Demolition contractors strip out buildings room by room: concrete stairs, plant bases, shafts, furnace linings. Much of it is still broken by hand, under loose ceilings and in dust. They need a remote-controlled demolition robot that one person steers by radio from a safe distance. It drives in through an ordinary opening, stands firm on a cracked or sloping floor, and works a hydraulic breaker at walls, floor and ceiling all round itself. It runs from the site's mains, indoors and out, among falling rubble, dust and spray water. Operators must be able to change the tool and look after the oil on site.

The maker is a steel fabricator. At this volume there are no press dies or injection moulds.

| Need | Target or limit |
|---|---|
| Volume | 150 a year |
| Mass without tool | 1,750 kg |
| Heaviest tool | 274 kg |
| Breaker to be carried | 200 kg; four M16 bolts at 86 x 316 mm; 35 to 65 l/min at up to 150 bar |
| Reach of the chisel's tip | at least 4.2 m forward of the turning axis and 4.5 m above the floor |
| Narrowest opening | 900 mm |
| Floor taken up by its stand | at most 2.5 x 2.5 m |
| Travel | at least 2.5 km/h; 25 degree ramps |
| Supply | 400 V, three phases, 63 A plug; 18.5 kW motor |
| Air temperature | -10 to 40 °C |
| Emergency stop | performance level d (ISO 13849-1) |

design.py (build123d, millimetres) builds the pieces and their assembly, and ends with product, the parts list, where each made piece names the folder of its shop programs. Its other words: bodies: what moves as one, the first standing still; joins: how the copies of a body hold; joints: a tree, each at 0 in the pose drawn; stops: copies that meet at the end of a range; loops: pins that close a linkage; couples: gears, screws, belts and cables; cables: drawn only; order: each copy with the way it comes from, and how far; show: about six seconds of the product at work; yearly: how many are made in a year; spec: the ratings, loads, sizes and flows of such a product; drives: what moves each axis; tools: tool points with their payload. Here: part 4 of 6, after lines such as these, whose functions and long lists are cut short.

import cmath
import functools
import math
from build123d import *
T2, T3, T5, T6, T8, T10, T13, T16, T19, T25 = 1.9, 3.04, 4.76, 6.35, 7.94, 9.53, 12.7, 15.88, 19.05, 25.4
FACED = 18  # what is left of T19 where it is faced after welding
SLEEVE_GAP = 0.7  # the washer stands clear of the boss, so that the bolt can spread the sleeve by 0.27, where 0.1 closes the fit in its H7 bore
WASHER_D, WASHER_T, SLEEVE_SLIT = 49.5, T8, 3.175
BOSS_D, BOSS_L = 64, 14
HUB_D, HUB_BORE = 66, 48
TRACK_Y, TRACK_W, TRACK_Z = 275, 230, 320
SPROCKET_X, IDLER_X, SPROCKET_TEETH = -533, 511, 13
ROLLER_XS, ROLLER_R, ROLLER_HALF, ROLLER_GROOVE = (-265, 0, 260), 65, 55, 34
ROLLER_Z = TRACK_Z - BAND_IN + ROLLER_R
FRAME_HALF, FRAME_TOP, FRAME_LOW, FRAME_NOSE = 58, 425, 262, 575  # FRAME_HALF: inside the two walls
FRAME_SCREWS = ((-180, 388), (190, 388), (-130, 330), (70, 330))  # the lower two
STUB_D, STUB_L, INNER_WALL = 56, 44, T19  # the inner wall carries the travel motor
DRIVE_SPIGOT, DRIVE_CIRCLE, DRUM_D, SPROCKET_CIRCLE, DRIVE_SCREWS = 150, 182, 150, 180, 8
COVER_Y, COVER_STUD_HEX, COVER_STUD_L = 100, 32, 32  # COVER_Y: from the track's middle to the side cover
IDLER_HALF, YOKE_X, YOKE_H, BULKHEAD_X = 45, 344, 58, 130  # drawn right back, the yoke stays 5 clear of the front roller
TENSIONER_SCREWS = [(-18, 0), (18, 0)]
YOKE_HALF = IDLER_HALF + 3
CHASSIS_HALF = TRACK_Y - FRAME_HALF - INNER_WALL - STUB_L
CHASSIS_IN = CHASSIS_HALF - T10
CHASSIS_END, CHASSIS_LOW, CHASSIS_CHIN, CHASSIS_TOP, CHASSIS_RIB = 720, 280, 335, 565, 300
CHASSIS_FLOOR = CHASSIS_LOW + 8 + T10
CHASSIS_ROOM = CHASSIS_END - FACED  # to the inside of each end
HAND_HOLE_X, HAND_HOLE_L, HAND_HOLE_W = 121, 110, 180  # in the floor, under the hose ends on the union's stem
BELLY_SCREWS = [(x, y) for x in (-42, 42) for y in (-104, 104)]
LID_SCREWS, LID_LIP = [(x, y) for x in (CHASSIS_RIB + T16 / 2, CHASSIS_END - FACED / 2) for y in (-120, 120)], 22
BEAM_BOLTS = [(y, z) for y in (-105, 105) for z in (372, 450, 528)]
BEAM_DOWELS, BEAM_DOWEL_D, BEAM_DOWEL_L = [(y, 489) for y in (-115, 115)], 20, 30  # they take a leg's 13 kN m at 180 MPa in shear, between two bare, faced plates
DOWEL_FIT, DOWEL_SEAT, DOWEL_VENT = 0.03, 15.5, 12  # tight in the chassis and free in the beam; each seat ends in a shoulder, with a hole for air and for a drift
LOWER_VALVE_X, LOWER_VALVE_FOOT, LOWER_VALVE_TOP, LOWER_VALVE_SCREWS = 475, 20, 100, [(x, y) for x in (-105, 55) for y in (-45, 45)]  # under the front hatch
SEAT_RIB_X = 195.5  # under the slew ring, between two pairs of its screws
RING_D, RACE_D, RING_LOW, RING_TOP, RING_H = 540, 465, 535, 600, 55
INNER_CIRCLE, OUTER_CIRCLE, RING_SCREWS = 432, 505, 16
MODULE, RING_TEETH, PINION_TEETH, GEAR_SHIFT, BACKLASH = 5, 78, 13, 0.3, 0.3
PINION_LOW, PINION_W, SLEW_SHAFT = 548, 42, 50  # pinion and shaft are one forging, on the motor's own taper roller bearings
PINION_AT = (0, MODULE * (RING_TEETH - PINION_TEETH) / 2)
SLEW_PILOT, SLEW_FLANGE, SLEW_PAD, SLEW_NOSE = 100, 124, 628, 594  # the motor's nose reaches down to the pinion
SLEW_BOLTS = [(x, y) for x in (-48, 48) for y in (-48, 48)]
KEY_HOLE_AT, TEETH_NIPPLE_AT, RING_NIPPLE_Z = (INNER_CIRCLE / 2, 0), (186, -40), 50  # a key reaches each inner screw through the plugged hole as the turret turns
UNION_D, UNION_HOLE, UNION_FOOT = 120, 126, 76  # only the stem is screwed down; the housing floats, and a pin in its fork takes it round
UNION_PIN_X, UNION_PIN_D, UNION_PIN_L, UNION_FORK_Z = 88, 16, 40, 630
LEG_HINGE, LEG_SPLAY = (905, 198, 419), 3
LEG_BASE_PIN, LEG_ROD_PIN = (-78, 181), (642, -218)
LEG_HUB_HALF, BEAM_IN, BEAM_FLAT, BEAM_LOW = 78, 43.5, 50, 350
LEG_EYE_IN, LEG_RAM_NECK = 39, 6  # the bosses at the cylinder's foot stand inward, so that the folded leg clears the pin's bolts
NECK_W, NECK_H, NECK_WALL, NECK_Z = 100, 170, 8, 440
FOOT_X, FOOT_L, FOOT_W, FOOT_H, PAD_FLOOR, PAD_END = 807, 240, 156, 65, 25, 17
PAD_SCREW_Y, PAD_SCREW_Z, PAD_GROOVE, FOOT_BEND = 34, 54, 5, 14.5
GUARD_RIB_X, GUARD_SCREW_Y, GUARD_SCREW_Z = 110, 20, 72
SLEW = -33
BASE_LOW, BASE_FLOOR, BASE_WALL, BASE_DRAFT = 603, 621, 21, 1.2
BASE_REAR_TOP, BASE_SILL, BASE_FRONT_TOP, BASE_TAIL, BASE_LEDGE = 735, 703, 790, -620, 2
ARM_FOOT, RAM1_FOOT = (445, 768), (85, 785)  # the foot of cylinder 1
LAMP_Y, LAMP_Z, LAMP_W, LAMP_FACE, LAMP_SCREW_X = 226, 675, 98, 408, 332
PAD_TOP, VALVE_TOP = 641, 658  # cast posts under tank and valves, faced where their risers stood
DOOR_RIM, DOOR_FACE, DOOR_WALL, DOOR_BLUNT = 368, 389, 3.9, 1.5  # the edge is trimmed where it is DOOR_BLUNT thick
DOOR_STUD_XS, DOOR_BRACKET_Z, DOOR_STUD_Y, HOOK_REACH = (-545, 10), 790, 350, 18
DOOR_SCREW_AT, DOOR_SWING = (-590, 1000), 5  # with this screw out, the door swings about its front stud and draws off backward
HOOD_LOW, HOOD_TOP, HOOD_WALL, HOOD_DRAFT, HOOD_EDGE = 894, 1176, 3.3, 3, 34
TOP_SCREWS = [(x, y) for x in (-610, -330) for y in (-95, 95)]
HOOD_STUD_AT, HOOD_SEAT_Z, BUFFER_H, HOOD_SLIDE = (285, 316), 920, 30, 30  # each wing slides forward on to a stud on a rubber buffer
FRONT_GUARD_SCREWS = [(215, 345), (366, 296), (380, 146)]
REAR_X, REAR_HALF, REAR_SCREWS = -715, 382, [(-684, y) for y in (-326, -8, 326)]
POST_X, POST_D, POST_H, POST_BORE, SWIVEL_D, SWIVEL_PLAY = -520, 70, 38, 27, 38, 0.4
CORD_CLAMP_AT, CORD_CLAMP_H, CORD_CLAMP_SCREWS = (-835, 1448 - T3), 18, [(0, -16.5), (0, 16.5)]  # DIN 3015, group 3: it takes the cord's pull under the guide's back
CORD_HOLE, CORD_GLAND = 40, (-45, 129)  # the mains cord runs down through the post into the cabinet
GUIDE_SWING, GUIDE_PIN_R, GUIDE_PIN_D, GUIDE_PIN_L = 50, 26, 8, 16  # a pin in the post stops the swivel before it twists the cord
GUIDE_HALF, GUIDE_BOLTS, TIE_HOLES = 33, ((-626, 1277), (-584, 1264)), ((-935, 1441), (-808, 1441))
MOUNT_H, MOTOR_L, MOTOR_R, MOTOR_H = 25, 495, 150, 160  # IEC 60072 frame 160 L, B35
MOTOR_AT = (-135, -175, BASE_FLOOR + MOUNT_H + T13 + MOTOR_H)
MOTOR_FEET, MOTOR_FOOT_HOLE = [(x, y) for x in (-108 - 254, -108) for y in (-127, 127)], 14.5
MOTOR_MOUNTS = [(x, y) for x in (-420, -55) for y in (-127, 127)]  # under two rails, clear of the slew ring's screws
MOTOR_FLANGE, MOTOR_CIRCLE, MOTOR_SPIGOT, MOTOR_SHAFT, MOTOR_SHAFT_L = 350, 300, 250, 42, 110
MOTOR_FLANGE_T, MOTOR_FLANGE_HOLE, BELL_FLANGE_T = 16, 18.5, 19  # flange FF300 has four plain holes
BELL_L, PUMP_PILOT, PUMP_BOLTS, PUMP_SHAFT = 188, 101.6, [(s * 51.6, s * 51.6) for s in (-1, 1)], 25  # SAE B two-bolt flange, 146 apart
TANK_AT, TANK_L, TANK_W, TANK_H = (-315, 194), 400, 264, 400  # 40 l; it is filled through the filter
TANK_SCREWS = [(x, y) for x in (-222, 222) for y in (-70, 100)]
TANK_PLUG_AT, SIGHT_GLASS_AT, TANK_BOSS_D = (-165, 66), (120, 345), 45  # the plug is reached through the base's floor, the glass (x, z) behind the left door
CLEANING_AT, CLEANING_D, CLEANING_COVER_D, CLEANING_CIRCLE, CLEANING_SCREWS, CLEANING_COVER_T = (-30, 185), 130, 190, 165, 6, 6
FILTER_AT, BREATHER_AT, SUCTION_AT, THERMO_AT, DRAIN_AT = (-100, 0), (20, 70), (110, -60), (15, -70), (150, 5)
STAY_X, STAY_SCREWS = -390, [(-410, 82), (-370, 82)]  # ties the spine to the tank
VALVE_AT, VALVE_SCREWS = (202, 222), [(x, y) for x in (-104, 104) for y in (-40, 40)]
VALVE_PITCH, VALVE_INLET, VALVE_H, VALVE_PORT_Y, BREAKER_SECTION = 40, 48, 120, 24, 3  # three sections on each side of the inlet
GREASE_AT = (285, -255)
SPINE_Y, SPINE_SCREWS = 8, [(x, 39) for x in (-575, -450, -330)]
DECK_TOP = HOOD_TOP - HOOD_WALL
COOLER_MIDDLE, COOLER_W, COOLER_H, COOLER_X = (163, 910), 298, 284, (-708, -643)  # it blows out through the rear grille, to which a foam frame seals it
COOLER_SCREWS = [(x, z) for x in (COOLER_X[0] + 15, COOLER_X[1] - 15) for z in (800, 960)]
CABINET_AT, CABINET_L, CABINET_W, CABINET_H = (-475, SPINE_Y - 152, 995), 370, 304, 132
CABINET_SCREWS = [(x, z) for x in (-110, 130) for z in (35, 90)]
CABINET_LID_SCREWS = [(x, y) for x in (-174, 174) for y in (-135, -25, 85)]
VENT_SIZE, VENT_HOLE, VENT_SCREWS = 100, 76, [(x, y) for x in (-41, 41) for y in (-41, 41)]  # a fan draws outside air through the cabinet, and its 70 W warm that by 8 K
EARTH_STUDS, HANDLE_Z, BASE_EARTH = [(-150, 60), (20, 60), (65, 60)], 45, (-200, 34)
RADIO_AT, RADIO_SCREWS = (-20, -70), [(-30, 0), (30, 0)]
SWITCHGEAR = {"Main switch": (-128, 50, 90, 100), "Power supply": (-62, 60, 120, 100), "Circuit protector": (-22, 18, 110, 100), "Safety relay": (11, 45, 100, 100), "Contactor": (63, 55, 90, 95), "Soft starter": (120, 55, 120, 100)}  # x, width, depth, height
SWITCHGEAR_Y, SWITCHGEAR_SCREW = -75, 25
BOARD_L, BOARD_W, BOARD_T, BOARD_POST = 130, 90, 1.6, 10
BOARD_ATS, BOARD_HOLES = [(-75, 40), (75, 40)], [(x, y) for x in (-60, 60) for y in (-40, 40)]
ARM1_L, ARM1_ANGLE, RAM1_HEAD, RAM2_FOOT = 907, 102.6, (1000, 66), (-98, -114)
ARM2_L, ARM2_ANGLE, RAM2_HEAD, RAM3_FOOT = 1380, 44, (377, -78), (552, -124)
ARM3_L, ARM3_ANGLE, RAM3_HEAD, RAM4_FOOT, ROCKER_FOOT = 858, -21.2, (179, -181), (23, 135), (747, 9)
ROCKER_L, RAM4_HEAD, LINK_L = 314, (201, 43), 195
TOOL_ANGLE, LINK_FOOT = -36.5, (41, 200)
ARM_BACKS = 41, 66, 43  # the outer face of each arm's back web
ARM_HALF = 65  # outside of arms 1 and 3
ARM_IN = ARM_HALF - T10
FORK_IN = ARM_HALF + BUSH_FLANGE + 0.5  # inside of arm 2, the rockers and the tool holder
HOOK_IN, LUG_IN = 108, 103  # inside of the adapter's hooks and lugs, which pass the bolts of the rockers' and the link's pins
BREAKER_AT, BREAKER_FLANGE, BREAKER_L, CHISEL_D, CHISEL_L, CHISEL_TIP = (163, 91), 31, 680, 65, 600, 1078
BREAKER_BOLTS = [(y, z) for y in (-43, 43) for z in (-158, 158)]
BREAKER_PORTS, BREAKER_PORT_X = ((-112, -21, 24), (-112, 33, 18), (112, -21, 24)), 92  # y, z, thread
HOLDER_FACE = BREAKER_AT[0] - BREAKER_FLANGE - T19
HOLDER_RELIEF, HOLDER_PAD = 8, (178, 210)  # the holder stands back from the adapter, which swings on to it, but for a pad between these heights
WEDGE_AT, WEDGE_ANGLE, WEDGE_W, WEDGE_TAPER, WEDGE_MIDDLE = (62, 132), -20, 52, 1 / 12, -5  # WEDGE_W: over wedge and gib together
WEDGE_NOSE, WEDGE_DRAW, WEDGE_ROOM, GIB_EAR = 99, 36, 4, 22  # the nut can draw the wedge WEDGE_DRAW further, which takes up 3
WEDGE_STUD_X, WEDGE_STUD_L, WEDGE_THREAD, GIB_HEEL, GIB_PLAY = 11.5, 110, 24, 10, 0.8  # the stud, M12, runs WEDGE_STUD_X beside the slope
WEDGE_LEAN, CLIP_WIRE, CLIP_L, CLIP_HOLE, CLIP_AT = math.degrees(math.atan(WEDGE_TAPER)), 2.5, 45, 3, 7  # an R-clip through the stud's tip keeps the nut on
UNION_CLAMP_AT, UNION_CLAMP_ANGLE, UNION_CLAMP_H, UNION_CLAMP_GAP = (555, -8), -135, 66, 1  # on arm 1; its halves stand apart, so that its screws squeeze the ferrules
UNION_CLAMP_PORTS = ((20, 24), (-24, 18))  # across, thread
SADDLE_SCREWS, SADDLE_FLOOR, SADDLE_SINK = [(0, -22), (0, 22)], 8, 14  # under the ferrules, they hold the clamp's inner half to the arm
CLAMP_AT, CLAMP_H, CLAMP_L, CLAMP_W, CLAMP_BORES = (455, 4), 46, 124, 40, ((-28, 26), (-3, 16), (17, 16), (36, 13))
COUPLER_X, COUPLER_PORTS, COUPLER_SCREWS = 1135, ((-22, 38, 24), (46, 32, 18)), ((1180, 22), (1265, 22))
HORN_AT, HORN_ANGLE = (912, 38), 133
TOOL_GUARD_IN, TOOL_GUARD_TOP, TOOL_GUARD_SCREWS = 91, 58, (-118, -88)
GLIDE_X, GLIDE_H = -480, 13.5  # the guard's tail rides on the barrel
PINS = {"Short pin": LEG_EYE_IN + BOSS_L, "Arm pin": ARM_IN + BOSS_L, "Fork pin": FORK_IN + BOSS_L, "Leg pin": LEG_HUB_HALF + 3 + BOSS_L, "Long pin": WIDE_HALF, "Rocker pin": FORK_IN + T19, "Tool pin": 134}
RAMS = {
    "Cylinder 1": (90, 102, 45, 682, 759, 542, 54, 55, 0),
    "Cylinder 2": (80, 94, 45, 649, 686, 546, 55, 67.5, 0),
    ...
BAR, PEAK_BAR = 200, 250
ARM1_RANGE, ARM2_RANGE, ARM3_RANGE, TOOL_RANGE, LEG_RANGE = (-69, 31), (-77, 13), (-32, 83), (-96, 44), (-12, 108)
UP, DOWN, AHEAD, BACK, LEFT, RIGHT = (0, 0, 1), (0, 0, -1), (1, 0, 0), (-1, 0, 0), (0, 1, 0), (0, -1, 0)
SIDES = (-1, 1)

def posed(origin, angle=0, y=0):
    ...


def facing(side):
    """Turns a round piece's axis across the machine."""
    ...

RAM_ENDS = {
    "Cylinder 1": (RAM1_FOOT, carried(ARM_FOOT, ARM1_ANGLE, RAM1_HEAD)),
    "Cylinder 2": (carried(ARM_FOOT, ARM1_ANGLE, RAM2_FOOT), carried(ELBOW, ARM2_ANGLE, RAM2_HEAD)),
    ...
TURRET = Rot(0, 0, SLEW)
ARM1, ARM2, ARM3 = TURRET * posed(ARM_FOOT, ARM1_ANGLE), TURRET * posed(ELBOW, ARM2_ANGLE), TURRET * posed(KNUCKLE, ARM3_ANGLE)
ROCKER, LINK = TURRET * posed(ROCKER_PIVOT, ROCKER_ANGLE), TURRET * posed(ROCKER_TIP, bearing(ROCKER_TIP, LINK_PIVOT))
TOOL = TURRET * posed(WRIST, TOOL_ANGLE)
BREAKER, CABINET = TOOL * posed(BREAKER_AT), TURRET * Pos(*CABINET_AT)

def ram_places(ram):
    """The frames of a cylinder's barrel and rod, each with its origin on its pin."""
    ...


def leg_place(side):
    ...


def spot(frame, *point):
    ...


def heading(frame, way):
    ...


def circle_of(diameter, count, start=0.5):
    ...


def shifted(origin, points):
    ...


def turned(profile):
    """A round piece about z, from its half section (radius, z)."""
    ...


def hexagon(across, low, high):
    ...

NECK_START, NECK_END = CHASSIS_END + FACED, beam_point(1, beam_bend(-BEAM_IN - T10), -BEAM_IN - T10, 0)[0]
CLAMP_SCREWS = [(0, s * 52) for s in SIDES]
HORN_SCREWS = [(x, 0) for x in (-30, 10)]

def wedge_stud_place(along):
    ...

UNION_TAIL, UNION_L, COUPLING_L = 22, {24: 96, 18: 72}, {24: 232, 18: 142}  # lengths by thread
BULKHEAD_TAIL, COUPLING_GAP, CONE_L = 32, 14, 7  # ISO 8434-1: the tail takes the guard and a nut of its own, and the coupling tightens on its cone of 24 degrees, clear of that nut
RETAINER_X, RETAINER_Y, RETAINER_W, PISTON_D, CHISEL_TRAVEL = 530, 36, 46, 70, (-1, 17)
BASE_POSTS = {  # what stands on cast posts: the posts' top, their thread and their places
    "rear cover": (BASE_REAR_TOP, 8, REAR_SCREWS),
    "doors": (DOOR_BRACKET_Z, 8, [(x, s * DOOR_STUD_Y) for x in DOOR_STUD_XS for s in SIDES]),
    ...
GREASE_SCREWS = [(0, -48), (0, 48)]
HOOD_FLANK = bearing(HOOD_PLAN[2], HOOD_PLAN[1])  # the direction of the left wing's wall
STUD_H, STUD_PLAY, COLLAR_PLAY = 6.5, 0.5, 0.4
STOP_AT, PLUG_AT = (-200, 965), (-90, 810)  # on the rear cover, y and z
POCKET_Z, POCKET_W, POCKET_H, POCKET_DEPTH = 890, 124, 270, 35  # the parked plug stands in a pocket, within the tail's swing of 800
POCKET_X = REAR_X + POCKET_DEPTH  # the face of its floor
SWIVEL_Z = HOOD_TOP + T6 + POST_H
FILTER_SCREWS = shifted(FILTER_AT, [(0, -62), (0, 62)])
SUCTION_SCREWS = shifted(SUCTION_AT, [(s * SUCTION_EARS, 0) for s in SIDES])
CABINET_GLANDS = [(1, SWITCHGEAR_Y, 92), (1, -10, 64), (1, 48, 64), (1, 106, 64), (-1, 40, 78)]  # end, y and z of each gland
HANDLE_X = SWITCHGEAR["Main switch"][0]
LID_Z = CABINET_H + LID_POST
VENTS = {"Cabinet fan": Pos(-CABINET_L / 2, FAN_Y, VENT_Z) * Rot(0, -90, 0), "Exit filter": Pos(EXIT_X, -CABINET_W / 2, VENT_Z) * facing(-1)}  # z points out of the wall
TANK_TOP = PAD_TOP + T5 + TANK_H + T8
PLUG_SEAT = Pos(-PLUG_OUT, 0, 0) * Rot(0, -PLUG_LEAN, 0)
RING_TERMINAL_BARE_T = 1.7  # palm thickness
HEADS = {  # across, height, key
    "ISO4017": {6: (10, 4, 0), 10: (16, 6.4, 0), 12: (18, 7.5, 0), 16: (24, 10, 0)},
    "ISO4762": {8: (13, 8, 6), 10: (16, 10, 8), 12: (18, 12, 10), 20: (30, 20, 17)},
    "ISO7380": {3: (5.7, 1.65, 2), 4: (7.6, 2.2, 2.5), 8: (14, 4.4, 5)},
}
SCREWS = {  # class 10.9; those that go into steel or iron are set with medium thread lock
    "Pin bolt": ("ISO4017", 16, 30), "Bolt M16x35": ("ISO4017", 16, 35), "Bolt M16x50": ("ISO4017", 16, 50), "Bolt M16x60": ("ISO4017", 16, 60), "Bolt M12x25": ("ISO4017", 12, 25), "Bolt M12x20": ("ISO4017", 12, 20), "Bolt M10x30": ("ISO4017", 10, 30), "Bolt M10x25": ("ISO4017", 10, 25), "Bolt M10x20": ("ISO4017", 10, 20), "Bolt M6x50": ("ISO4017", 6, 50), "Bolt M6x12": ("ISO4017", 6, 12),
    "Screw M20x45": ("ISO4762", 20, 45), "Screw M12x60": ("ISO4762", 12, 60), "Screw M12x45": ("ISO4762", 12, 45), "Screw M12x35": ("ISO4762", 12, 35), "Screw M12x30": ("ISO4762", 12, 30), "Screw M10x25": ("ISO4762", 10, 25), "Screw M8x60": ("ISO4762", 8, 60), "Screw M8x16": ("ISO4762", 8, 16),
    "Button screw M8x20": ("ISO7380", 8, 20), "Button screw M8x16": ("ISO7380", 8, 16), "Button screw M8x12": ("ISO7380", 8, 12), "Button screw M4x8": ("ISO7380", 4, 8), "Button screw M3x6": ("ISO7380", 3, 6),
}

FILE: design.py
def make_screw(name):
    kind, d, length = SCREWS[name]
    across, height, key = HEADS[kind][d]
    r = across / 2
    with BuildPart() as screw:
        add(turned([(0, -length), (d / 2 - 0.5, -length), (d / 2, 0.5 - length), (d / 2, 0), (0, 0)]))
        if kind == "ISO4017":
            add(hexagon(across, 0, height) & turned([(0, 0), (1.2 * r, 0), (1.2 * r, height - 0.12 * r), (r, height), (0, height)]))
        else:
            crown = [(r, height * 0.9), (r * 0.88, height)] if kind == "ISO4762" else [(r, height * 0.15), (r * 0.8, height * 0.65), (r * 0.48, height)]
            add(turned([(0, 0), (r, 0), *crown, (0, height)]))
            add(hexagon(key, height * 0.45, height), mode=Mode.SUBTRACT)
    return screw.part


# ---------------------------------------------------------------- Assembly

PLACES, BODIES, JOINS, JOINTS, LOOPS, STOPS, COUPLES, DRIVES = {}, {"chassis": []}, [], [], [], [], [], []
HERE, OVER, HALF_TURN, FORWARD, BACKWARD = Location(), Rot(180, 0, 0), Rot(0, 0, 180), Rot(0, 90, 0), Rot(0, -90, 0)
NUT_FLAT = Rot(0, 0, 30)  # turns a flat toward +x


def numbers(vector):
    return [round(v, 5) for v in vector]


def across(side):
    return 0, side, 0


class Bench:
    """What is put together in one place, step by step. Places and ways are given in its frame."""

    def __init__(self, name, body, frame=HERE):
        self.name, self.body, self.frame, self.steps = name, body, frame, []

    def copy(self, piece, place=HERE, body=None):
        PLACES.setdefault(piece, []).append(self.frame * place)
        name = f"{piece}-{len(PLACES[piece])}"
        BODIES.setdefault(body or self.body, []).append(name)
        return name

    def step(self, names, way=UP, travel=300):
        """way: where they come from, or a list of moves from their place outward."""
        if isinstance(way, list):
            self.steps.append({"put": names, "path": [numbers(spot(self.frame, *move) - self.frame.position) for move in way]})
        else:
            self.steps.append({"put": names, "from": numbers(heading(self.frame, way)), "travel": travel})

    def put(self, piece, place=HERE, way=UP, travel=300, body=None, **joins):
        name = self.copy(piece, place, body)
        self.step([name], way, travel)
        JOINS.extend([name, other, kind] for kind, others in joins.items() for other in others)
        return name

    def insert(self, piece, place, travel=60, body=None, **joins):
        """A round piece, along its own axis."""
        return self.put(piece, place, tuple(heading(place, UP)), travel, body, **joins)

    def fasten(self, screw, frame, points=((0, 0),), body=None, then=None):
        """Screws whose heads bear on the frame's xy plane; then: their way on, once they are out of their holes."""
        way, length = heading(frame, UP), SCREWS[screw][2] + 2
        self.step([self.copy(screw, frame * Pos(x, y), body) for x, y in points], [tuple(way * length), *then] if then else tuple(way), length)

    def take(self, group, way=UP, travel=300):
        self.steps.append({"group": group.name, "steps": group.steps})
        self.step([f"@{group.name}"], way, travel)

    def bosses(self, piece, points, inside, plates, frame=HERE):
        for point in points:
            for s in SIDES:
                self.insert(piece, frame * posed(point, y=s * inside) * facing(s), weld=[plates[s]])

    def bushes(self, hub, place, half):
        for s in SIDES:
            self.insert("Bush", place * Pos(0, s * half, 0) * facing(s), press=[hub])

    def hubs(self, piece, half, places, plates):
        """Each place's x points to its grease nipple."""
        for place in places:
            hub = self.insert(piece, place * facing(-1), 2 * half + 20, weld=plates)
            self.bushes(hub, place, half)
            self.insert("Grease nipple", place * Pos(HUB_D / 2, 0, 0) * FORWARD, 10)

    def pivot(self, pin, place, body, side=-1):
        self.insert(pin, place * facing(side), 2 * PINS[pin] + 5, body)
        for s in SIDES:
            seat = place * Pos(0, s * (PINS[pin] + SLEEVE_GAP), 0) * facing(s)
            self.insert("Pin sleeve", seat, 25, body)
            self.insert("Pin washer", seat, 25, body)
            self.fasten("Pin bolt", seat * Pos(0, 0, WASHER_T), body=body)  # 175 N m, about 68 kN


def hinge(name, on, frame, axis=RIGHT, moves=None, **more):
    JOINTS.append({"name": name, "type": "hinge", "on": on, "moves": moves or name, "at": numbers(frame.position), "axis": numbers(heading(frame, axis)), **more})


def close_loop(bodies, frame):
    LOOPS.append({"between": bodies, "at": numbers(frame.position), "axis": numbers(heading(frame, RIGHT))})


def drive(joint, by, rated, speed):
    DRIVES.append({"joint": joint, "by": by, "rated": rated, "peak": round(rated * PEAK_BAR / BAR), "speed": speed, "brake": True})


def fit_ram(bench, ram, name, frame, on, moves, way, travel=300):
    """A cylinder between two bodies; gives its barrel and its rod."""
    closed, stroke = RAMS[ram][4:6]
    foot, head = (frame * place for place in ram_places(ram))
    parts = [bench.copy(f"{ram} barrel", foot, f"{name} barrel"), bench.copy(f"{ram} rod", head, f"{name} rod")]
    bench.step(parts, way, travel)
    shut = round(closed - math.dist(*RAM_ENDS[ram]), 3)
    hinge(f"{name} barrel", on, foot)
    JOINTS.append({"name": f"{name} stroke", "type": "slide", "on": f"{name} barrel", "moves": f"{name} rod", "at": numbers(head.position), "axis": numbers(heading(foot, AHEAD)), "range": [shut, shut + stroke]})
    STOPS.extend({"joint": f"{name} stroke", "at": at, "between": parts} for at in (shut, shut + stroke))
    close_loop([f"{name} rod", moves], head)
    return parts

def build_chassis():
    b = Bench("chassis", "chassis")
    floor = b.put("Chassis floor")
    sides = {s: b.put("Chassis side", Pos(0, s * (CHASSIS_IN + T10 / 2), 0), across(s), weld=[floor]) for s in SIDES}
    ribs = [b.put("Seat rib", Pos(s * SEAT_RIB_X, 0, 0), weld=[floor, *sides.values()]) for s in SIDES]
    ends = {end: b.put("Chassis end", end * Pos(CHASSIS_ROOM, 0, 0), weld=[floor, *sides.values()]) for end in (HERE, HALF_TURN)}
    seat = b.put("Ring seat", Pos(0, 0, RING_LOW - FACED), weld=[*sides.values(), *ribs, *ends.values()])
    for end in ends:
        b.put("Chassis rib", end * Pos(CHASSIS_RIB + T16 / 2, 0, 0), weld=[seat, *sides.values()])
    b.bosses("Frame stub", FRAME_SCREWS, CHASSIS_HALF, sides)
    for end, plate in ends.items():
        for y, z in BEAM_DOWELS:
            b.insert("Beam dowel", end * Pos(CHASSIS_END - DOWEL_SEAT, y, z) * FORWARD, 25, press=[plate])
    return b


def fit_wheel(b, piece, name, place, way, travel):
    """A roller or idler with its axle; gives the part that turns."""
    parts = [b.copy(piece, place * facing(1), name), b.copy(f"{piece} axle", place * facing(1))]
    b.step(parts, way, travel)
    hinge(name, "chassis", b.frame * place, LEFT)
    return parts[0]


def fit_track(main, side, name):
    b = Bench(f"{name} track", "chassis", Pos(0, side * TRACK_Y, 0))
    out, wheel = across(side), Pos(SPROCKET_X, 0, TRACK_Z)
    inner = b.put("Inner frame wall", Pos(0, -side * (FRAME_HALF + INNER_WALL / 2), 0))
    top = b.put("Frame top", Pos(0, 0, FRAME_TOP - T10), out, weld=[inner])
    bulkhead = b.put("Frame bulkhead", Pos(BULKHEAD_X, 0, TRACK_Z), out, weld=[inner])
    b.put("Outer frame wall", Pos(0, side * (FRAME_HALF + T10 / 2), 0), out, weld=[top, bulkhead])

    yoke = Bench(f"{name} yoke", "chassis", b.frame)  # it slides through IDLER_TRAVEL on the tensioner's rod; here it stands where the track is taut
    back = yoke.put("Yoke back", Pos(YOKE_X, 0, TRACK_Z))
    for s in SIDES:
        yoke.put("Yoke arm", Pos(IDLER_X, s * (YOKE_HALF + T10 / 2), TRACK_Z), across(s), weld=[back])
    yoke.put("Track tensioner", Pos(BULKHEAD_X, 0, TRACK_Z), BACK)
    yoke.fasten("Bolt M12x25", Pos(YOKE_X + T13, 0, TRACK_Z) * FORWARD)
    b.take(yoke, AHEAD, 480)
    b.fasten("Screw M12x30", Pos(BULKHEAD_X - T13, 0, TRACK_Z) * BACKWARD, [(z, y) for y, z in TENSIONER_SCREWS])

    hub = Pos(IDLER_X, 0, TRACK_Z)
    rollers = {f"{name} idler": fit_wheel(b, "Idler", f"{name} idler", hub, AHEAD, 300)}
    for s in SIDES:
        seat = hub * Pos(0, s * (YOKE_HALF + T10), 0) * facing(s)
        b.insert("Idler slide", seat, 30)
        b.fasten("Bolt M16x50", seat * Pos(0, 0, T16))
    for k, x in enumerate(ROLLER_XS, 1):
        hub = Pos(x, 0, ROLLER_Z)
        rollers[f"{name} roller {k}"] = fit_wheel(b, "Roller", f"{name} roller {k}", hub, DOWN, 120)
        b.fasten("Bolt M16x50", hub * Pos(0, -side * (FRAME_HALF + INNER_WALL), 0) * facing(-side))
        b.insert("Cover stud", hub * Pos(0, side * (FRAME_HALF + T10), 0) * facing(side), COVER_STUD_L + 2)

    body = f"{name} sprocket"
    motor = [b.copy("Travel motor", wheel * facing(side)), b.copy("Travel hub", wheel * facing(side), body)]
    b.step(motor, out, 200)
    b.fasten("Screw M12x35", wheel * Pos(0, -side * (FRAME_HALF + INNER_WALL), 0) * facing(-side), circle_of(DRIVE_CIRCLE, DRIVE_SCREWS))
    sprocket = b.put("Sprocket", wheel, out, 130, body)
    b.fasten("Screw M12x35", wheel * Pos(0, side * T19 / 2, 0) * facing(side), circle_of(SPROCKET_CIRCLE, DRIVE_SCREWS), body)
    track = b.copy("Track", Pos((SPROCKET_X + IDLER_X) / 2, 0, TRACK_Z))
    b.steps.append({"put": [track], "in_place": "wound"})  # the endless track is levered on with the idler drawn back
    hinge(f"{name} track", "chassis", b.frame * wheel, LEFT, body)
    COUPLES.extend({"follows": joint, "drive": f"{name} track", "between": [rim, sprocket], "belt": track} for joint, rim in rollers.items())
    drive(f"{name} track", motor, 1200, 320)

    main.take(b, out)
    main.fasten("Screw M20x45", b.frame * Pos(0, -side * FRAME_HALF, 0) * facing(side), [(x, -side * z) for x, z in FRAME_SCREWS])
    main.put(f"{name.title()} side cover", b.frame, out, 60)
    main.fasten("Bolt M12x20", b.frame * Pos(0, side * (COVER_Y + T5), ROLLER_Z) * facing(side), [(x, 0) for x in ROLLER_XS])


def fit_leg(main, frame, name):
    foot, head = (frame * place for place in ram_places("Leg cylinder"))
    ram = fit_ram(main, "Leg cylinder", name, frame, "chassis", name, [tuple(heading(foot, AHEAD) * 80), (0, 0, 300)])
    main.pivot("Short pin", foot, "chassis", 1 if heading(foot, LEFT).X * foot.position.X > 0 else -1)

    b = Bench(name, name, frame)
    leg = b.put("Leg")
    b.put("Leg belly", way=DOWN, weld=[leg])
    b.put("Leg nose", way=AHEAD, weld=[leg])
    sole = Pos(FOOT_X, 0, -LEG_HINGE[2])
    b.put("Foot", sole, DOWN, weld=[leg])
    b.bosses("Leg boss", [(0, 0)], PINS["Leg pin"] - BOSS_L, {-1: leg, 1: leg})
    b.bosses("Leg boss", [LEG_ROD_PIN], ARM_IN, {-1: leg, 1: leg})
    b.put("Foot pad", sole, DOWN, 80)
    for turn in (HERE, HALF_TURN):
        for s in SIDES:
            b.insert("Pad spacer", sole * turn * Pos(FOOT_L / 2 - PAD_END, s * PAD_SCREW_Y, PAD_SCREW_Z) * FORWARD, 20)
        b.fasten("Button screw M8x20", sole * turn * Pos(FOOT_L / 2 - PAD_GROOVE, 0, PAD_SCREW_Z) * FORWARD, [(0, s * PAD_SCREW_Y) for s in SIDES])
    main.take(b, tuple(heading(foot, AHEAD)), 850)
    for pin, place in (("Leg pin", frame), ("Arm pin", head)):
        main.pivot(pin, place, name, 1 if heading(place, LEFT).X * place.position.X > 0 else -1)

    guard = Bench(f"{name} guard", f"{name} barrel")
    guard.put("Guard rib", foot, tuple(heading(foot, DOWN)), weld=[guard.put("Leg guard", frame)])
    main.take(guard, tuple(heading(foot, UP)), 250)
    main.fasten("Bolt M10x30", foot * Pos(GUARD_RIB_X - T13, 0, GUARD_SCREW_Z) * BACKWARD, [(0, s * GUARD_SCREW_Y) for s in SIDES], guard.body)
    hinge(name, "chassis", frame, range=list(LEG_RANGE))
    drive(name, ram, 10600, 25)  # 13 kN on the foot, as it stands; 11.7 kN fully down


def fit_outriggers(main, frame, name):
    b = Bench(f"{name} beam", "chassis", frame)
    flange = b.put("Beam flange", Pos(NECK_START, 0, 0) * HALF_TURN)
    neck = b.put("Beam neck", Pos(NECK_START, 0, NECK_Z), AHEAD, weld=[flange])
    back = b.put("Beam back", way=AHEAD, weld=[neck])
    floor = b.put("Beam floor", Pos(0, 0, BEAM_LOW), AHEAD, weld=[back])
    front = b.put("Beam front", way=AHEAD, weld=[floor])
    for s in SIDES:
        b.hubs("Leg hub", LEG_HUB_HALF, [leg_place(s) * posed((0, 0), -60)], [back, front])
        b.bosses("Leg boss", [LEG_BASE_PIN], LEG_EYE_IN, {s: back, -s: front}, leg_place(s))
    main.take(b, tuple(heading(frame, AHEAD)), 100)
    main.fasten("Bolt M16x35", frame * Pos(NECK_START, 0, 0) * FORWARD, [(-z, y) for y, z in BEAM_BOLTS])  # 250 N m, about 90 kN
    for s in SIDES:
        fit_leg(main, frame * leg_place(s), f"{name} {'left' if spot(frame, 0, s, 0).Y > 0 else 'right'} leg")


def fit_slew(main):
    ring = [main.copy("Slew inner ring", Pos(0, 0, RING_LOW)), main.copy("Slew outer ring", TURRET * Pos(0, 0, RING_LOW), "turret")]
    main.step(ring, UP, 200)
    main.fasten("Screw M12x60", Pos(0, 0, RING_LOW + RING_H - 13), circle_of(INNER_CIRCLE, RING_SCREWS))
    for s in SIDES:
        main.insert("Grease nipple", TURRET * Pos(0, s * RING_D / 2, RING_LOW + RING_NIPPLE_Z) * facing(s), 10, "turret")
    base, floor = main.put("Base", TURRET, UP, 200, "turret"), TURRET * Pos(0, 0, BASE_FLOOR)
    main.fasten("Screw M12x45", floor, circle_of(OUTER_CIRCLE, RING_SCREWS), "turret")
    main.insert("Screw plug", floor * Pos(*KEY_HOLE_AT), 20, "turret")
    main.insert("Grease nipple", floor * Pos(*TEETH_NIPPLE_AT), 10, "turret")
    main.insert("Union pin", TURRET * Pos(UNION_PIN_X, 0, BASE_LOW), 30, "turret", press=[base])
    main.step([main.copy("Union stem"), main.copy("Union housing", TURRET, "turret")], UP, 520)
    main.fasten("Bolt M10x25", Pos(0, 0, CHASSIS_FLOOR - T10) * OVER, circle_of(UNION_FOOT, 4))
    for s in SIDES:
        belly = Pos(s * HAND_HOLE_X, 0, CHASSIS_FLOOR - T10) * OVER
        main.insert("Belly cover", belly, 30)
        main.fasten("Button screw M8x12", belly * Pos(0, 0, T3), BELLY_SCREWS)

    frame, ratio = TURRET * Pos(*PINION_AT), RING_TEETH / PINION_TEETH
    meshed = frame * Pos(0, 0, PINION_LOW) * Rot(0, 0, 90 - (90 + SLEW) % (360 / RING_TEETH) * ratio)
    motor = [main.copy("Slew motor", frame * Pos(0, 0, SLEW_PAD), "turret"), main.copy("Slew shaft", meshed, "pinion")]
    main.step(motor)
    main.fasten("Screw M12x35", frame * Pos(0, 0, SLEW_PAD + 14), SLEW_BOLTS, "turret")
    hinge("slew", "chassis", Pos(0, 0, RING_TOP), UP, "turret")
    hinge("pinion", "turret", meshed, UP)
    COUPLES.append({"follows": "pinion", "drive": "slew", "ratio": -ratio, "between": [motor[1], ring[0]]})
    drive("slew", motor, 3600, 36)  # 250 cm3 at 200 bar give 800 N m, and 600 after the losses of motor and teeth; 6 to 1


def build_power_pack():
    b = Bench("power pack", "turret", TURRET * Pos(*MOTOR_AT))
    motor = [b.copy("Motor"), b.copy("Motor rotor", body="pump shaft")]
    b.step(motor)
    b.put("Coupling", way=AHEAD, travel=80, body="pump shaft")
    b.put("Bell housing", way=AHEAD, travel=200)
    b.fasten("Bolt M16x60", Pos(BELL_FLANGE_T, 0, 0) * FORWARD, circle_of(MOTOR_CIRCLE, 4))
    for y, z in circle_of(MOTOR_CIRCLE, 4):
        for piece, under in (("Washer M16", 0), ("Nut M16", 3)):
            b.put(piece, Pos(-MOTOR_FLANGE_T - under, y, z) * BACKWARD, [(under - 26, 0, 0), (0, y / 2, z / 2)])
    b.step([b.copy("Pump", Pos(BELL_L, 0, 0)), b.copy("Pump shaft", Pos(BELL_L, 0, 0), "pump shaft")], AHEAD, 80)
    b.fasten("Screw M12x30", Pos(BELL_L + 14, 0, 0) * FORWARD, [(-z, y) for y, z in PUMP_BOLTS], then=[(250, 0, 0)])
    hinge("pump shaft", "turret", b.frame, AHEAD)
    DRIVES.append({"joint": "pump shaft", "by": motor, "rated": 120, "peak": 300, "speed": 8820})
    return b


def build_tank():
    b = Bench("tank", "turret", TURRET * Pos(*TANK_AT, PAD_TOP))
    floor = b.put("Tank floor")
    first = b.put("Tank wall", Pos(0, 0, T5), UP, 420, weld=[floor])
    second = b.put("Tank service wall", Pos(0, 0, T5) * HALF_TURN, UP, 420, weld=[floor, first])
    b.put("Tank lid", Pos(0, 0, T5 + TANK_H), weld=[first, second])
    outlet, glass, opening = Pos(*TANK_PLUG_AT) * OVER, *(Pos(x, TANK_W / 2, T5 + z) * facing(1) for x, z in (SIGHT_GLASS_AT, CLEANING_AT))
    for boss, place, plate, closure in (("Tank boss", outlet, floor, "Screw plug"), ("Tank boss", glass, second, "Sight glass"), ("Cleaning ring", opening, second, "Cleaning cover")):
        b.insert(boss, place, weld=[plate])
        b.insert(closure, place * Pos(0, 0, T13))
    b.fasten("Screw M8x16", opening * Pos(0, 0, T13 + CLEANING_COVER_T), circle_of(CLEANING_CIRCLE, CLEANING_SCREWS))
    lid = Pos(0, 0, T5 + TANK_H + T8)
    for piece, at, length in (("Drain pipe", DRAIN_AT, 370), ("Breather", BREATHER_AT, 30), ("Oil sensor", THERMO_AT, 300), ("Return filter", FILTER_AT, 280), ("Suction pipe", SUCTION_AT, 380)):
        b.insert(piece, lid * Pos(*at), length)
    b.fasten("Button screw M8x16", lid * Pos(0, 0, 8), FILTER_SCREWS + SUCTION_SCREWS)
    return b


def domed_out(k):
    """The rear gland and the cord's have their domes inside, for want of room."""
    return k < len(CABINET_GLANDS) and CABINET_GLANDS[k][0] > 0


def gland_place(k):
    if k == len(CABINET_GLANDS):
        return Pos(*CORD_GLAND, CABINET_H) * OVER
    end, y, z = CABINET_GLANDS[k]
    return Pos(end * CABINET_L / 2 + T2 * (end < 0), y, z) * FORWARD


def earth_place(stud, height=0):
    """The cord's earth has the first stud; the motor's and the base's have the others."""
    x, z = EARTH_STUDS[stud]
    return Pos(x, CABINET_W / 2, z) * facing(-1) * Pos(0, 0, T2 + height)


def through_window(b, piece, place, travel):
    """In through the cabinet's window, across to its place, and along its own axis."""
    clear = spot(place, 0, 0, travel)
    b.put(piece, place, [tuple(clear - place.position), (-clear.X, -clear.Y, 0), (0, 0, CABINET_H + 20)])


def build_cabinet():
    b = Bench("cabinet", "turret", CABINET)
    cabinet = b.put("Cabinet")
    for x, z in CABINET_SCREWS:
        b.insert("Nut M8", Pos(x, CABINET_W / 2 - T2, z) * facing(-1), weld=[cabinet])
    for k in range(len(EARTH_STUDS)):
        b.put("Earth stud", earth_place(k, -T2), LEFT, 20, press=[cabinet])
    for at in BOARD_ATS:
        for hole in shifted(at, BOARD_HOLES):
            b.put("Standoff", Pos(*hole), DOWN, 20, press=[cabinet])
    top = Bench("cabinet rim", "turret", CABINET * Pos(0, 0, CABINET_H))
    rim = top.put("Cabinet rim")
    for x, y in CABINET_LID_SCREWS:
        top.put("Lid post", Pos(x, y), DOWN, 20, press=[rim])
    b.take(top, UP, 50)
    JOINS.append([rim, cabinet, "weld"])
    for k in range(len(CABINET_GLANDS) + 1):
        gland, nut = gland_place(k), gland_place(k) * OVER * Pos(0, 0, T2)
        if domed_out(k):
            b.insert("Cable gland", gland, 20)
            through_window(b, "Gland nut", nut, 12)
        else:
            through_window(b, "Cable gland", gland, 20)
            b.insert("Gland nut", nut, 12)
    for k in range(len(EARTH_STUDS)):
        through_window(b, "Ring terminal", earth_place(k), 20)
        through_window(b, "Nut M6", earth_place(k, RING_TERMINAL_BARE_T) * NUT_FLAT, 20)
    for name, place in VENTS.items():
        b.insert(name, place)
        b.fasten("Button screw M4x8", place * OVER * Pos(0, 0, T2), VENT_SCREWS, then=[tuple(heading(place, DOWN) * 60), (0, 0, CABINET_H + 20)])
    b.insert("Switch handle", Pos(HANDLE_X, -CABINET_W / 2, HANDLE_Z) * facing(-1))
    b.insert("Handle nut", Pos(HANDLE_X, T2 - CABINET_W / 2, HANDLE_Z) * facing(1), 40)
    for at in BOARD_ATS:
        b.put("Control board", Pos(*at, BOARD_POST))
        b.fasten("Button screw M3x6", Pos(*at, BOARD_POST + BOARD_T), BOARD_HOLES)
    for name, (x, *_) in SWITCHGEAR.items():
        b.put(name, Pos(x, SWITCHGEAR_Y, T2))
        b.fasten("Button screw M4x8", Pos(x, SWITCHGEAR_Y, 0) * OVER, [(0, s * SWITCHGEAR_SCREW) for s in SIDES])
    b.put("Cabinet gasket", Pos(0, 0, CABINET_H + T2), travel=30, glue=[rim])
    lid = Bench("cabinet lid", "turret", CABINET * Pos(0, 0, LID_Z))
    lid.put("Cabinet lid")
    lid.put("Radio", Pos(*RADIO_AT, T2))
    lid.fasten("Button screw M4x8", Pos(*RADIO_AT) * OVER, RADIO_SCREWS)
    b.take(lid)
    b.fasten("Button screw M4x8", Pos(0, 0, LID_Z + T2), CABINET_LID_SCREWS)
    return b


def build_electrics():
    b = Bench("spine", "turret", TURRET)
    spine = b.put("Spine")
    b.put("Deck", Pos(0, 0, DECK_TOP - T10), weld=[spine])
    b.put("Spine stay", Pos(0, 0, TANK_TOP), LEFT, weld=[spine])
    b.take(build_cabinet(), RIGHT)
    b.fasten("Button screw M8x16", Pos(0, SPINE_Y + T6, 0) * facing(1), [(x, -z) for x, z in shifted(CABINET_AT[::2], CABINET_SCREWS)])
    return b


def fit_door(b, side, name):
    door = Bench(f"{name.lower()} door", "turret", TURRET)
    skin, (rear, front) = door.put(f"{name} door"), DOOR_STUD_XS
    for piece, x in (("Door bracket", rear), ("Door hook", front - HOOK_REACH)):
        door.put(piece, Pos(x, side * DOOR_STUD_Y, DOOR_BRACKET_Z) * Rot(0, 0, 90 - 90 * side), across(-side), 60, glue=[skin])
    away = Vector(-1, side * math.tan(math.radians(DOOR_SWING)))
    b.take(door, [tuple(away * 30), (-115, side * 50, 6), (0, side * 100, 0)])
    b.steps[-1]["turn"] = {"at": numbers(spot(TURRET, front, side * DOOR_STUD_Y, DOOR_BRACKET_Z)), "axis": list(UP), "angle": -side * DOOR_SWING}
    seat = posed(DOOR_SCREW_AT, y=side * (DOOR_FACE - DOOR_WALL)) * facing(side)
    b.insert("Door collar", seat)
    b.fasten("Button screw M8x20", seat * Pos(0, 0, STUD_H))


def fit_turret(main):
    b = Bench("turret", "turret", TURRET)
    b.steps = main.steps
    for s in SIDES:
        place = Pos(LAMP_FACE, s * LAMP_Y, LAMP_Z)
        b.step([b.copy("Work lamp", place), b.copy("Lamp lens", place)], [(0, 0, 1), (-25.5, 0, 0), (0, 0, 250)])
        b.fasten("Button screw M8x16", Pos(LAMP_SCREW_X, s * LAMP_Y, BASE_FLOOR + 4))
    b.put("Ring terminal", Pos(*BASE_EARTH, BASE_FLOOR))
    b.fasten("Bolt M6x12", Pos(*BASE_EARTH, BASE_FLOOR + RING_TERMINAL_BARE_T) * NUT_FLAT)
    b.put("Grease pump", Pos(*GREASE_AT, BASE_FLOOR))
    b.fasten("Button screw M8x20", Pos(*GREASE_AT, BASE_FLOOR + 6), GREASE_SCREWS)
    valves = Bench("main valves", "turret", TURRET * Pos(*VALVE_AT, VALVE_TOP))
    valves.put("Main valves")
    valves.insert("Pressure sensor", Pos(0, 50, 40) * facing(1))
    b.take(valves)
    b.fasten("Screw M10x25", Pos(*VALVE_AT, VALVE_TOP + 10), VALVE_SCREWS, then=[(0, 0, VALVE_H)])
    mounts, feet, rail = shifted(MOTOR_AT, MOTOR_MOUNTS), shifted(MOTOR_AT, MOTOR_FEET), BASE_FLOOR + MOUNT_H
    b.step([b.copy("Motor mount", Pos(x, y, BASE_FLOOR)) for x, y in mounts], UP, 30)
    for _, y in mounts[:2]:
        b.put("Motor rail", Pos(MOTOR_AT[0], y, rail))
    b.fasten("Bolt M10x25", Pos(0, 0, rail + T13), mounts)
    b.take(build_power_pack(), UP, 300)
    for s in SIDES:
        b.fasten("Bolt M12x25", Pos(0, 0, rail + T13 + 14), [(x, y) for x, y in feet if s * (y - MOTOR_AT[1]) > 0], then=[(0, s * 36, 0), (0, 0, 400)])
    b.take(build_tank())
    b.fasten("Bolt M10x20", Pos(*TANK_AT, PAD_TOP + T5), TANK_SCREWS)
    b.take(build_electrics(), UP, 520)
    b.fasten("Bolt M10x20", Pos(0, 0, BASE_FLOOR + T6), SPINE_SCREWS, then=[(0, 0, 600)])
    b.fasten("Button screw M8x16", Pos(0, 0, TANK_TOP + T6), STAY_SCREWS)
    cooler = b.put("Oil cooler", way=BACK, travel=200)
    b.fasten("Button screw M8x16", Pos(0, SPINE_Y, 0) * facing(-1), COOLER_SCREWS)
    b.put("Cooler seal", Pos(COOLER_X[0], *COOLER_MIDDLE), BACK, 30, glue=[cooler])

    rear = Bench("rear cover", "turret", TURRET)
    cover = rear.put("Rear cover")
    for turn in (HERE, OVER):
        rear.put("Door lug", Pos(0, 0, DOOR_SCREW_AT[1]) * turn, weld=[cover])
    rear.put("Plug pocket", Pos(POCKET_X + T3, PLUG_AT[0], POCKET_Z) * BACKWARD, AHEAD, 60, weld=[cover])
    rear.insert("Stop button", Pos(REAR_X, *STOP_AT) * BACKWARD)
    holder = Pos(POCKET_X, *PLUG_AT)
    rear.step([rear.copy("Plug holder", holder), rear.copy("Mains plug", holder * PLUG_SEAT)], BACK, 80)
    rear.insert("Stop button nut", Pos(REAR_X + T3, *STOP_AT) * FORWARD)
    rear.insert("Holder nut", holder * Pos(T3, 0, 0) * FORWARD)
    b.take(rear, BACK, 150)
    b.fasten("Button screw M8x16", Pos(0, 0, BASE_REAR_TOP + T3), REAR_SCREWS)
    studs = [Pos(x, y, DOOR_BRACKET_Z) for x, y in BASE_POSTS["doors"][2]]
    hood = Bench("hood", "turret", TURRET)
    shell = hood.put("Hood")
    hood.insert("Hood cap", Pos(*TANK_AT, HOOD_TOP) * Pos(*FILTER_AT), 20, snap=[shell])
    for s, name in ((1, "Left"), (-1, "Right")):
        guard = Bench(f"{name.lower()} front guard", "turret", TURRET)
        guard.put("Hood seat", Pos(0, 0, HOOD_SEAT_Z - T8 / 2) * Rot(90 - 90 * s, 0, 0), across(-s), 60, weld=[guard.put(f"{name} front guard")])
        b.take(guard, UP, 200)
        b.fasten("Button screw M8x16", Pos(0, 0, BASE_FRONT_TOP + T3), [(x, s * y) for x, y in FRONT_GUARD_SCREWS])
        seat = Pos(HOOD_STUD_AT[0], s * HOOD_STUD_AT[1], HOOD_SEAT_Z)
        b.insert("Hood buffer", seat, 30)
        b.insert("Door stud", seat * Pos(0, 0, BUFFER_H))
        b.fasten("Button screw M8x12", seat * Pos(0, 0, BUFFER_H + STUD_H))
        hood.put("Hood bracket", seat * Pos(0, 0, BUFFER_H) * Rot(0, 0, 90 - 90 * s + s * HOOD_FLANK) * Pos(-s * HOOK_REACH, 0), across(-s), 60, glue=[shell])
    for stud in studs:
        b.insert("Door stud", stud)
        b.fasten("Button screw M8x20", stud * Pos(0, 0, STUD_H))
    b.take(hood, [(-HOOD_SLIDE, 0, 0), (0, 0, 900)])
    for x, y in TOP_SCREWS:
        b.insert("Hood spacer", Pos(x, y, DECK_TOP))
    for s, name in ((1, "Left"), (-1, "Right")):
        fit_door(b, s, name)

    top = Bench("top plate", "turret", TURRET * Pos(0, 0, HOOD_TOP))
    plate = top.put("Top plate")
    post = top.put("Guide post", Pos(POST_X, 0, T6), weld=[plate])
    pin = top.put("Guide pin", Pos(POST_X - GUIDE_PIN_R, 0, T6 + POST_H + T5 - GUIDE_PIN_L), travel=30, press=[post])
    b.take(top, UP, 50)
    b.fasten("Button screw M8x20", Pos(0, 0, HOOD_TOP + T6), TOP_SCREWS)
    cap = Pos(POST_X, 0, SWIVEL_Z + T5 + SWIVEL_PLAY)
    fork = b.put("Guide fork", travel=50, body="cable guide")
    b.insert("Post nut", cap, 100)
    guide = Bench("cable guide", "cable guide", TURRET)
    back = guide.put("Guide back")
    for s in SIDES:
        guide.put("Guide side", Pos(0, s * (GUIDE_HALF - T8 / 2), 0), across(s), 50, weld=[back])
    clamp = posed(CORD_CLAMP_AT) * OVER
    guide.insert("Cord clamp", clamp, 80)
    guide.put("Cord clamp cap", clamp * Pos(0, 0, 2 * CORD_CLAMP_H) * OVER, DOWN, 80)
    guide.fasten("Bolt M6x50", posed(CORD_CLAMP_AT) * Pos(0, 0, T3), CORD_CLAMP_SCREWS)
    for x, y in CORD_CLAMP_SCREWS:
        guide.insert("Nut M6", clamp * Pos(x, y, 2 * CORD_CLAMP_H + 3), 30)
    b.take(guide, UP, 100)
    for s in SIDES:
        b.fasten("Button screw M8x12", Pos(0, s * (GUIDE_HALF + T5), 0) * facing(s), [(x, -s * z) for x, z in GUIDE_BOLTS], guide.body)
    hinge("cable guide", "turret", TURRET * cap, UP, range=[-GUIDE_SWING, GUIDE_SWING])
    STOPS.extend({"joint": "cable guide", "at": s * GUIDE_SWING, "between": [fork, pin]} for s in SIDES)


def build_boom(number, frame, inside, back, belly):
    """A box of two sides, a back and a belly; gives its bench, its sides and its webs."""
    b = Bench(f"arm {number}", f"arm {number}", frame)
    sides = {1: b.put(f"Arm {number} side", Pos(0, inside + T10 / 2, 0))}
    webs = [b.put(f"Arm {number} back", Pos(0, 0, ARM_BACKS[number - 1] - back), RIGHT, weld=[sides[1]]), b.put(belly, way=RIGHT, weld=[sides[1]])]
    sides[-1] = b.put(f"Arm {number} side", Pos(0, -inside - T10 / 2, 0), RIGHT, weld=webs)
    return b, sides, webs

def union_clamp_place(side):
    """Its x points down the hoses."""
    return posed(UNION_CLAMP_AT, UNION_CLAMP_ANGLE, side * ARM_HALF) * facing(side)


def clamp_place(side):
    return posed(CLAMP_AT, y=side * (FORK_IN + T10)) * facing(side) * Rot(0, 0, 90 + 90 * side)


def build_arm1():
    b, sides, webs = build_boom(1, ARM1, ARM_IN, T8, "Arm 1 front")
    JOINS.append([*webs, "weld"])
    b.bosses("Arm boss", [RAM1_HEAD, RAM2_FOOT], ARM_IN, sides)
    b.hubs("Arm hub", ARM_HALF, [posed((0, 0), 150)], [*sides.values(), *webs])
    b.hubs("Arm hub", ARM_HALF, [posed((ARM1_L, 0), -30)], sides.values())
    for s in SIDES:
        place = union_clamp_place(s)
        inner = b.insert("Union saddle", place)
        b.fasten("Screw M8x16", place * Pos(0, 0, SADDLE_FLOOR), SADDLE_SCREWS)
        unions = [b.put(f"Line union M{d}", place * Pos(CLAMP_W / 2, y, UNION_CLAMP_H / 2) * FORWARD, across(s), 40, clamp=[inner]) for y, d in UNION_CLAMP_PORTS]
        b.put("Union clamp", place * Pos(0, 0, UNION_CLAMP_H) * Rot(0, 180, 0), across(s), 60, clamp=unions)
        b.fasten("Screw M8x60", place * Pos(0, 0, UNION_CLAMP_H), CLAMP_SCREWS)
    return b


def build_arm2():
    b, sides, webs = build_boom(2, ARM2, FORK_IN, T6, "Arm 2 belly")
    JOINS.append([*webs, "weld"])
    b.bosses("Arm boss", [(0, 0), (ARM2_L, 0), RAM2_HEAD, RAM3_FOOT], FORK_IN, sides)
    face = FORK_IN + T10
    for s, name in ((1, "Left"), (-1, "Right")):
        for half in (HERE, Pos(0, 0, CLAMP_H) * Rot(0, 180, 0)):
            b.put("Hose clamp", clamp_place(s) * half, across(s), 60)
        b.insert("Clamp plate", clamp_place(s) * Pos(0, 0, CLAMP_H))
        b.fasten("Screw M8x60", clamp_place(s) * Pos(0, 0, CLAMP_H + T5), CLAMP_SCREWS)
        b.put(f"{name} coupler guard", Pos(0, s * face, 0), across(s), 40)
        b.fasten("Button screw M8x16", Pos(0, s * (face + T6), 0) * facing(s), [(x, -s * z) for x, z in COUPLER_SCREWS])
    horn = posed(HORN_AT, HORN_ANGLE, -face)
    b.put("Hose horn", horn, RIGHT, 40)
    b.fasten("Button screw M8x16", horn * Pos(0, -T8, 0) * facing(-1), HORN_SCREWS)
    return b


def build_arm3():
    b, sides, _ = build_boom(3, ARM3, ARM_IN, T8, "Arm 3 belly")
    b.bosses("Arm boss", [RAM3_HEAD, RAM4_FOOT], ARM_IN, sides)
    b.hubs("Arm hub", ARM_HALF, [posed((0, 0), 150), posed(ROCKER_FOOT, 90), posed((ARM3_L, 0), 0)], sides.values())
    return b


def build_link():
    b = Bench("link", "link", LINK)
    b.hubs("Arm hub", ARM_HALF, [posed((0, 0), 90), posed((LINK_L, 0), 90)], [b.put("Link tube")])
    return b


def build_holder():
    b = Bench("tool holder", "tool", TOOL)
    web = b.put("Holder web", Pos(HOLDER_FACE - HOLDER_RELIEF, 0, 0))
    sides = {s: b.put("Holder side", Pos(0, s * (FORK_IN + T13 / 2), 0), across(s), weld=[web]) for s in SIDES}
    b.bosses("Arm boss", [LINK_FOOT], FORK_IN, sides)
    b.bosses("Trunnion", [(0, 0)], FORK_IN, sides)
    for s in SIDES:
        b.put("Holder ramp", Pos(0, s * (FORK_IN + T13), LINK_FOOT[1]) * Rot(90 - 90 * s, 0, 0), across(s), 40, weld=[sides[s]])
    return b


def build_breaker():
    b = Bench("breaker", "tool", TOOL)
    plate = b.put("Adapter plate", Pos(HOLDER_FACE, 0, BREAKER_AT[1]))
    for s in SIDES:
        for piece, y in (("Adapter hook", HOOK_IN + T25 / 2), ("Adapter lug", LUG_IN + T16 / 2)):
            b.put(piece, Pos(0, s * y, 0), BACK, weld=[plate])
    at = posed(BREAKER_AT)
    body, piston, chisel = b.copy("Breaker body", at), b.copy("Breaker piston", at * FORWARD, "chisel"), b.copy("Chisel", at * FORWARD, "chisel")
    retainers = [b.copy("Chisel retainer", at * Pos(0, s * RETAINER_Y, 0)) for s in SIDES]
    b.step([body, piston, chisel, *retainers, b.copy("Breaker accumulator", at), b.copy("Breaker bush", at * FORWARD)], AHEAD, 60)
    for s in SIDES:
        b.fasten("Bolt M16x50", at * FORWARD, [(-z, y) for y, z in BREAKER_BOLTS if s * z > 0], then=[(0, 0, s * 100)])
    JOINTS.append({"name": "chisel", "type": "slide", "on": "tool", "moves": "chisel", "at": numbers(spot(BREAKER, BREAKER_L, 0, 0)), "axis": numbers(heading(BREAKER, AHEAD)), "range": list(CHISEL_TRAVEL)})
    STOPS.extend({"joint": "chisel", "at": end, "between": [chisel, retainers[0]]} for end in CHISEL_TRAVEL)
    DRIVES.append({"joint": "chisel", "by": [body, piston], "rated": 17000, "peak": 25000, "speed": 8000})  # 100 to 150 bar on the piston's shoulder
    for y, z, d in BREAKER_PORTS:
        b.put(f"Hose union M{d}", at * Pos(BREAKER_PORT_X, y, z) * BACKWARD, [(-UNION_TAIL - 1, 0, 0), (0, y, 0)])
    return b


def fit_breaker(main):
    """It is hooked on and swung shut. 100 N m on the wedge's nut are 42 kN, 60% of the stud's proof load; at a friction of 0.2 they clamp with 86 kN,
    where cylinder 4 pries with 68 at PEAK_BAR. If the nut comes loose, the clip keeps the wedge in both sides of the holder."""
    main.take(build_breaker(), [tuple(heading(TOOL, DOWN) * 80), tuple(heading(TOOL, AHEAD) * 300)])
    frame = TOOL * posed(WEDGE_AT, WEDGE_ANGLE)
    main.put("Gib", frame, [tuple(heading(frame, AHEAD) * (GIB_HEEL + 1)), tuple(heading(frame, LEFT) * 300)], body="tool")
    wedge, tip = Bench("wedge", "tool", frame), wedge_stud_place(WEDGE_STUD_L - WEDGE_THREAD)
    wedge.put("Wedge")
    rod = wedge.insert("Wedge stud", tip, WEDGE_THREAD + 2)
    main.take(wedge, tuple(heading(frame * tip, DOWN)), 400)
    main.insert("Wedge nut", frame * wedge_stud_place(WEDGE_DRAW + GIB_EAR), 50, "tool")
    main.put("Wedge clip", frame * tip * Pos(0, 0, -CLIP_AT) * Rot(0, 0, -90), tuple(heading(frame * tip, LEFT)), 40, "tool", clamp=[rod])


def fit_arm(main, ram1):
    main.take(build_arm1(), tuple(heading(TURRET, AHEAD)), 500)
    main.pivot("Long pin", ARM1, "turret")
    main.pivot("Arm pin", ARM1 * posed(RAM1_HEAD), "arm 1")
    main.take(build_arm2(), tuple(heading(ARM2, AHEAD)), 300)
    main.pivot("Fork pin", ARM2, "arm 2")
    ram2 = fit_ram(main, "Cylinder 2", "cylinder 2", TURRET, "arm 1", "arm 2", tuple(heading(TURRET, (1, 0, -0.2))))
    main.pivot("Arm pin", ARM1 * posed(RAM2_FOOT), "arm 1")
    main.pivot("Fork pin", ARM2 * posed(RAM2_HEAD), "arm 2")
    main.take(build_arm3(), tuple(heading(ARM3, AHEAD)), 300)
    main.pivot("Fork pin", ARM3, "arm 2")
    ram3 = fit_ram(main, "Cylinder 3", "cylinder 3", TURRET, "arm 2", "arm 3", tuple(heading(ARM2, DOWN)))
    main.pivot("Fork pin", ARM2 * posed(RAM3_FOOT), "arm 2")
    main.pivot("Arm pin", ARM3 * posed(RAM3_HEAD), "arm 3")
    for s in SIDES:
        for z, y, d in COUPLER_PORTS:
            port = ARM2 * Pos(COUPLER_X, s * (FORK_IN + T10 + y), z)
            main.insert(f"Bulkhead union M{d}", port * BACKWARD, 40, "arm 2")
            main.insert(f"Union nut M{d}", port * Pos(T6, 0, 0) * FORWARD, 40, "arm 2")
            main.insert(f"Quick coupling M{d}", port * Pos(COUPLING_GAP, 0, 0) * FORWARD, 40, "arm 2")

    for s in SIDES:
        main.put("Rocker", ROCKER * Pos(0, s * (FORK_IN + T19 / 2), 0), tuple(heading(ROCKER, across(s))), 60, "rocker")
    main.pivot("Rocker pin", ROCKER, "rocker")
    main.take(build_holder(), tuple(heading(TOOL, AHEAD)), 200)
    main.pivot("Tool pin", TOOL, "tool")
    main.take(build_link(), tuple(heading(LINK, UP)), 200)
    main.pivot("Rocker pin", LINK, "rocker")
    main.pivot("Fork pin", TOOL * posed(LINK_FOOT), "tool")
    foot, head = (TURRET * place for place in ram_places("Cylinder 4"))
    ram4 = fit_ram(main, "Cylinder 4", "cylinder 4", TURRET, "arm 3", "rocker", tuple(heading(foot, (-0.3, 0, 1))))
    main.pivot("Arm pin", foot, "arm 3")
    guard = Bench("tool guard", "cylinder 4 rod", head)
    guard.put("Tool guard")
    guard.put("Glide", Pos(GLIDE_X, 0, TOOL_GUARD_TOP - T3), DOWN, 120)
    guard.fasten("Button screw M8x12", Pos(GLIDE_X, 0, TOOL_GUARD_TOP))
    main.take(guard, tuple(heading(head, (-0.3, 0, 1))), 200)
    main.fasten("Button screw M8x16", head * Pos(0, 0, TOOL_GUARD_TOP), [(x, 0) for x in TOOL_GUARD_SCREWS], "cylinder 4 rod")
    main.pivot("Rocker pin", head, "rocker")

    fit_breaker(main)

    for name, on, frame, span, ram, torque, speed in (
        ("arm 1", "turret", ARM1, ARM1_RANGE, ram1, 17000, 20),  # the least, pulling at full reach, where arm and tool ask 14.7 kN m; 33 kN m upright
        ("arm 2", "arm 1", ARM2, ARM2_RANGE, ram2, 16000, 25),
        ("arm 3", "arm 2", ARM3, ARM3_RANGE, ram3, 11000, 35),  # pulling, it falls to 8 kN m over the last 16 degrees
        ("tool", "arm 3", TOOL, TOOL_RANGE, ram4, 6000, 50),  # pulling, it falls from here at -43 degrees to 3 kN m fully curled; the tool asks 1.8
    ):
        hinge(name, on, frame, range=list(span))  # the cylinder's stroke ends it; curled right in, the breaker can reach the machine, which the driver avoids
        drive(name, ram, torque, speed)
    hinge("rocker", "arm 3", ROCKER)
    hinge("link", "rocker", LINK)
    close_loop(["link", "tool"], TOOL * posed(LINK_FOOT))


def build_robot():
    main = build_chassis()
    main.put("Lower valves", Pos(LOWER_VALVE_X, 0, CHASSIS_FLOOR))
    main.fasten("Bolt M10x25", Pos(LOWER_VALVE_X, 0, CHASSIS_FLOOR - T10) * OVER, LOWER_VALVE_SCREWS)
    fit_track(main, 1, "left")
    fit_track(main, -1, "right")
    for end, name in ((HERE, "front"), (HALF_TURN, "rear")):
        main.put("Chassis lid", end * Pos(0, 0, CHASSIS_TOP), travel=50)
        main.fasten("Screw M8x16", end * Pos(0, 0, CHASSIS_TOP + T3), LID_SCREWS)
        fit_outriggers(main, end, name)
    fit_slew(main)
    ram1 = fit_ram(main, "Cylinder 1", "cylinder 1", TURRET, "turret", "arm 1", UP)
    main.pivot("Fork pin", TURRET * posed(RAM1_FOOT), "turret", 1)
    fit_turret(main)
    fit_arm(main, ram1)
    return main.steps


def from_the_root(joints):
    """The joints, each after the one that moves the body that it is on."""
    parent = {joint["moves"]: joint["on"] for joint in joints}
    depth = lambda body: 1 + depth(parent[body]) if body in parent else 0
    return sorted(joints, key=lambda joint: depth(joint["on"]))


ORDER = build_robot()


# ---------------------------------------------------------------- Hoses and cables

CABLES, EARTH = [], "#9acd32 rubber"
VALVES, PUMP_FRAME, TANK_LID = TURRET * Pos(*VALVE_AT, VALVE_TOP), TURRET * Pos(*MOTOR_AT) * Pos(BELL_L, 0, 0), TURRET * Pos(*TANK_AT, TANK_TOP)
LOWER_VALVES = Pos(LOWER_VALVE_X, 0, CHASSIS_FLOOR)


def at(body, frame, point, way):
    """A place where a cable is held, and the way that it runs there."""
    return [(body, spot(frame, *point), heading(frame, way))]


def free(body, frame, *points):
    return [(body, spot(frame, *point), None) for point in points]


def via(body, *points):
    return free(body, TURRET, *points)


def cable(d, *stretches, finish="black rubber"):
    stations = [station for stretch in stretches for station in stretch]
    through = []
    for k, (body, point, way) in enumerate(stations):
        if way is None:
            before, after = point - stations[k - 1][1], stations[k + 1][1] - point
            way = (before / before.length**2 + after / after.length**2).normalized()
        through.append([body, [round(v, 1) for v in point], [round(v, 3) for v in way]])
    CABLES.append({"d": d, "finish": finish, "through": through})
